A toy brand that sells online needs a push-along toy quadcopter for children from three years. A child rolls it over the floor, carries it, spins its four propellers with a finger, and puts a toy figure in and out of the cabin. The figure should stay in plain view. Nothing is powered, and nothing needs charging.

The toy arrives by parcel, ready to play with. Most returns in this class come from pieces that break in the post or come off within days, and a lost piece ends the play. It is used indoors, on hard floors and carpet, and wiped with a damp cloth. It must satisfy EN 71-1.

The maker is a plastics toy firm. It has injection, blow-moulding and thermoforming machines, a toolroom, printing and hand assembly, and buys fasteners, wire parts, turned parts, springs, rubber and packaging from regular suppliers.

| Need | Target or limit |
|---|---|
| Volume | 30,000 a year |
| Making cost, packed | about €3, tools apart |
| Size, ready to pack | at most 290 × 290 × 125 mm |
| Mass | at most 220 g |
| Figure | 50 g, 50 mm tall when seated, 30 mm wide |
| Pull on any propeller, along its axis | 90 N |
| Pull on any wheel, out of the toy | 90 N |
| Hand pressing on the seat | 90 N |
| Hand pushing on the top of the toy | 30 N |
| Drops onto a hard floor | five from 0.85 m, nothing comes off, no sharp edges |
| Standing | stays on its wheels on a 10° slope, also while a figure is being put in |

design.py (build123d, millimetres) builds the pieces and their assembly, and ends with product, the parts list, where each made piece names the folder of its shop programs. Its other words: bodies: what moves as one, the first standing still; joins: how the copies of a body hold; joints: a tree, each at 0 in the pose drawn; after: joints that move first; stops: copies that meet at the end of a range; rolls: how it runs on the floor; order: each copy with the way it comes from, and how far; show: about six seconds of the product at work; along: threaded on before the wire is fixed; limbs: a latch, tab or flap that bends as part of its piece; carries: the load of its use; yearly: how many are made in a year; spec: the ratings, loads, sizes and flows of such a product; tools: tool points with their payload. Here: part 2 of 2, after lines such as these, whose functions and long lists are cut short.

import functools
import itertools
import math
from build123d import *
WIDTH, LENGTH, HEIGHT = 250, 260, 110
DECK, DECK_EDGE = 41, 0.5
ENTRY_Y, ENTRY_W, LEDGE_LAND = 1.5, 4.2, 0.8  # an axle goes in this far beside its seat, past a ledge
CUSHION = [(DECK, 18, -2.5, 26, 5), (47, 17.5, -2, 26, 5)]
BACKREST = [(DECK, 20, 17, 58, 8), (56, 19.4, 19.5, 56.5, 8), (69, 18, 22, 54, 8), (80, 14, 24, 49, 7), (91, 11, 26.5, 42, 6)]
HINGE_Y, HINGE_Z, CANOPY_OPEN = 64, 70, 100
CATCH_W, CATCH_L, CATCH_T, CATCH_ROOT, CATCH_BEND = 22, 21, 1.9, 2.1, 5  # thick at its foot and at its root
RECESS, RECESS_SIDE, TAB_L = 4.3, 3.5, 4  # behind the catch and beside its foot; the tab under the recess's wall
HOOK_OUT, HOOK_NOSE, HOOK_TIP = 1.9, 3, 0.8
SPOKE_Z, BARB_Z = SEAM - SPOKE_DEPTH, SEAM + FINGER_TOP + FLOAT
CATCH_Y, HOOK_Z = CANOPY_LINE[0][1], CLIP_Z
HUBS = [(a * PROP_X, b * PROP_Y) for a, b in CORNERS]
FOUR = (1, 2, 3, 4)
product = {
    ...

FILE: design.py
    "limbs": [{"name": "catch", "of": "Canopy-1", "at": [0, CATCH_Y + CATCH_ROOT / 2, DECK + CATCH_L - 1], "axis": [1, 0, 0], "range": [0, CATCH_BEND],
               "box": [[-(CATCH_W + RECESS_SIDE) / 2, CATCH_Y - HOOK_OUT - 1, HOOK_Z - HOOK_NOSE - 1], [(CATCH_W + RECESS_SIDE) / 2, CATCH_Y + RECESS - 1, DECK + CATCH_L - 1]]}],
    "stops": [
        {"joint": "canopy", "at": 0, "between": ["Canopy-1", "Upper shell-1"]},
        {"joint": "canopy", "at": CANOPY_OPEN, "between": ["Canopy-1", "Cabin-1"]},  # heels under ears
    ],
    "rolls": {"along": [0, -1, 0], "wheels": [[f"wheel {n}", f"Wheel-{n}"] for n in FOUR]},
    "order": [
        {"put": ["Lower shell-1"]},
        # The wheels go in beside their ledges without force, and stand on the assembly nest until the upper shell's keepers lock them
        {"put": ["Wheel-1", "Wheel-2"], "path": [[0, -ENTRY_Y, 0], [0, 0, -25]]},
        {"put": ["Wheel-3", "Wheel-4"], "path": [[0, ENTRY_Y, 0], [0, 0, -25]]},
        {"put": [f"Propeller-{n}" for n in FOUR], "from": [0, 0, 1], "travel": 20},
        {"put": ["Upper shell-1"], "from": [0, 0, 1], "travel": 40},
        {"put": [f"Screw-{n}" for n in FOUR], "from": [0, 0, -1], "travel": 30},
        {"put": [f"Screw-{n + 4}" for n in FOUR], "from": [0, 0, -1], "travel": 30},
        {"put": ["Cabin-1"], "from": [0, 0, 1], "travel": 25},
        {"put": ["Canopy-1"], "from": [0, 0, 1], "travel": 60},
    ],
    "show": [
        {"move": {"catch": CATCH_BEND}, "seconds": 0.2},
        {"move": {"canopy": CANOPY_OPEN}, "seconds": 1.1},
        {"move": {"canopy": 0}, "seconds": 1.1},
        {"move": {"catch": 0}, "seconds": 0.2},
        {"move": {f"propeller {n}": 540 * (-1) ** n for n in FOUR}, "seconds": 1.4},
        {"move": {"roll": 200, **{f"propeller {n}": 1800 * (-1) ** n for n in FOUR}}, "seconds": 2.2, "steady": True},
    ],
    "tools": [{"on": "Cabin-1", "at": [0, (CUSHION[1][2] + BACKREST[0][2]) / 2, CUSHION[1][0]], "payload_kg": 0.05}],  # a toy figure on the seat
    "carries": [{"on": ["Cabin-1"], "newtons": 90}, {"on": ["Canopy-1"], "newtons": 30}],  # a child's hand that presses on the seat, or pushes the toy along
    "spec": {
        "size": [LENGTH, WIDTH, HEIGHT],
        "grams": 170,
        "loads": [  # a toy's pull test, along the pin and out of the seats
            {"on": "Propeller-1", "newtons": 90, "way": [0, 0, 1], "at": [*HUBS[0], BARB_Z]},
            {"on": "Wheel-1", "newtons": 90, "way": [0, 0, -1]},
        ],
    },
}
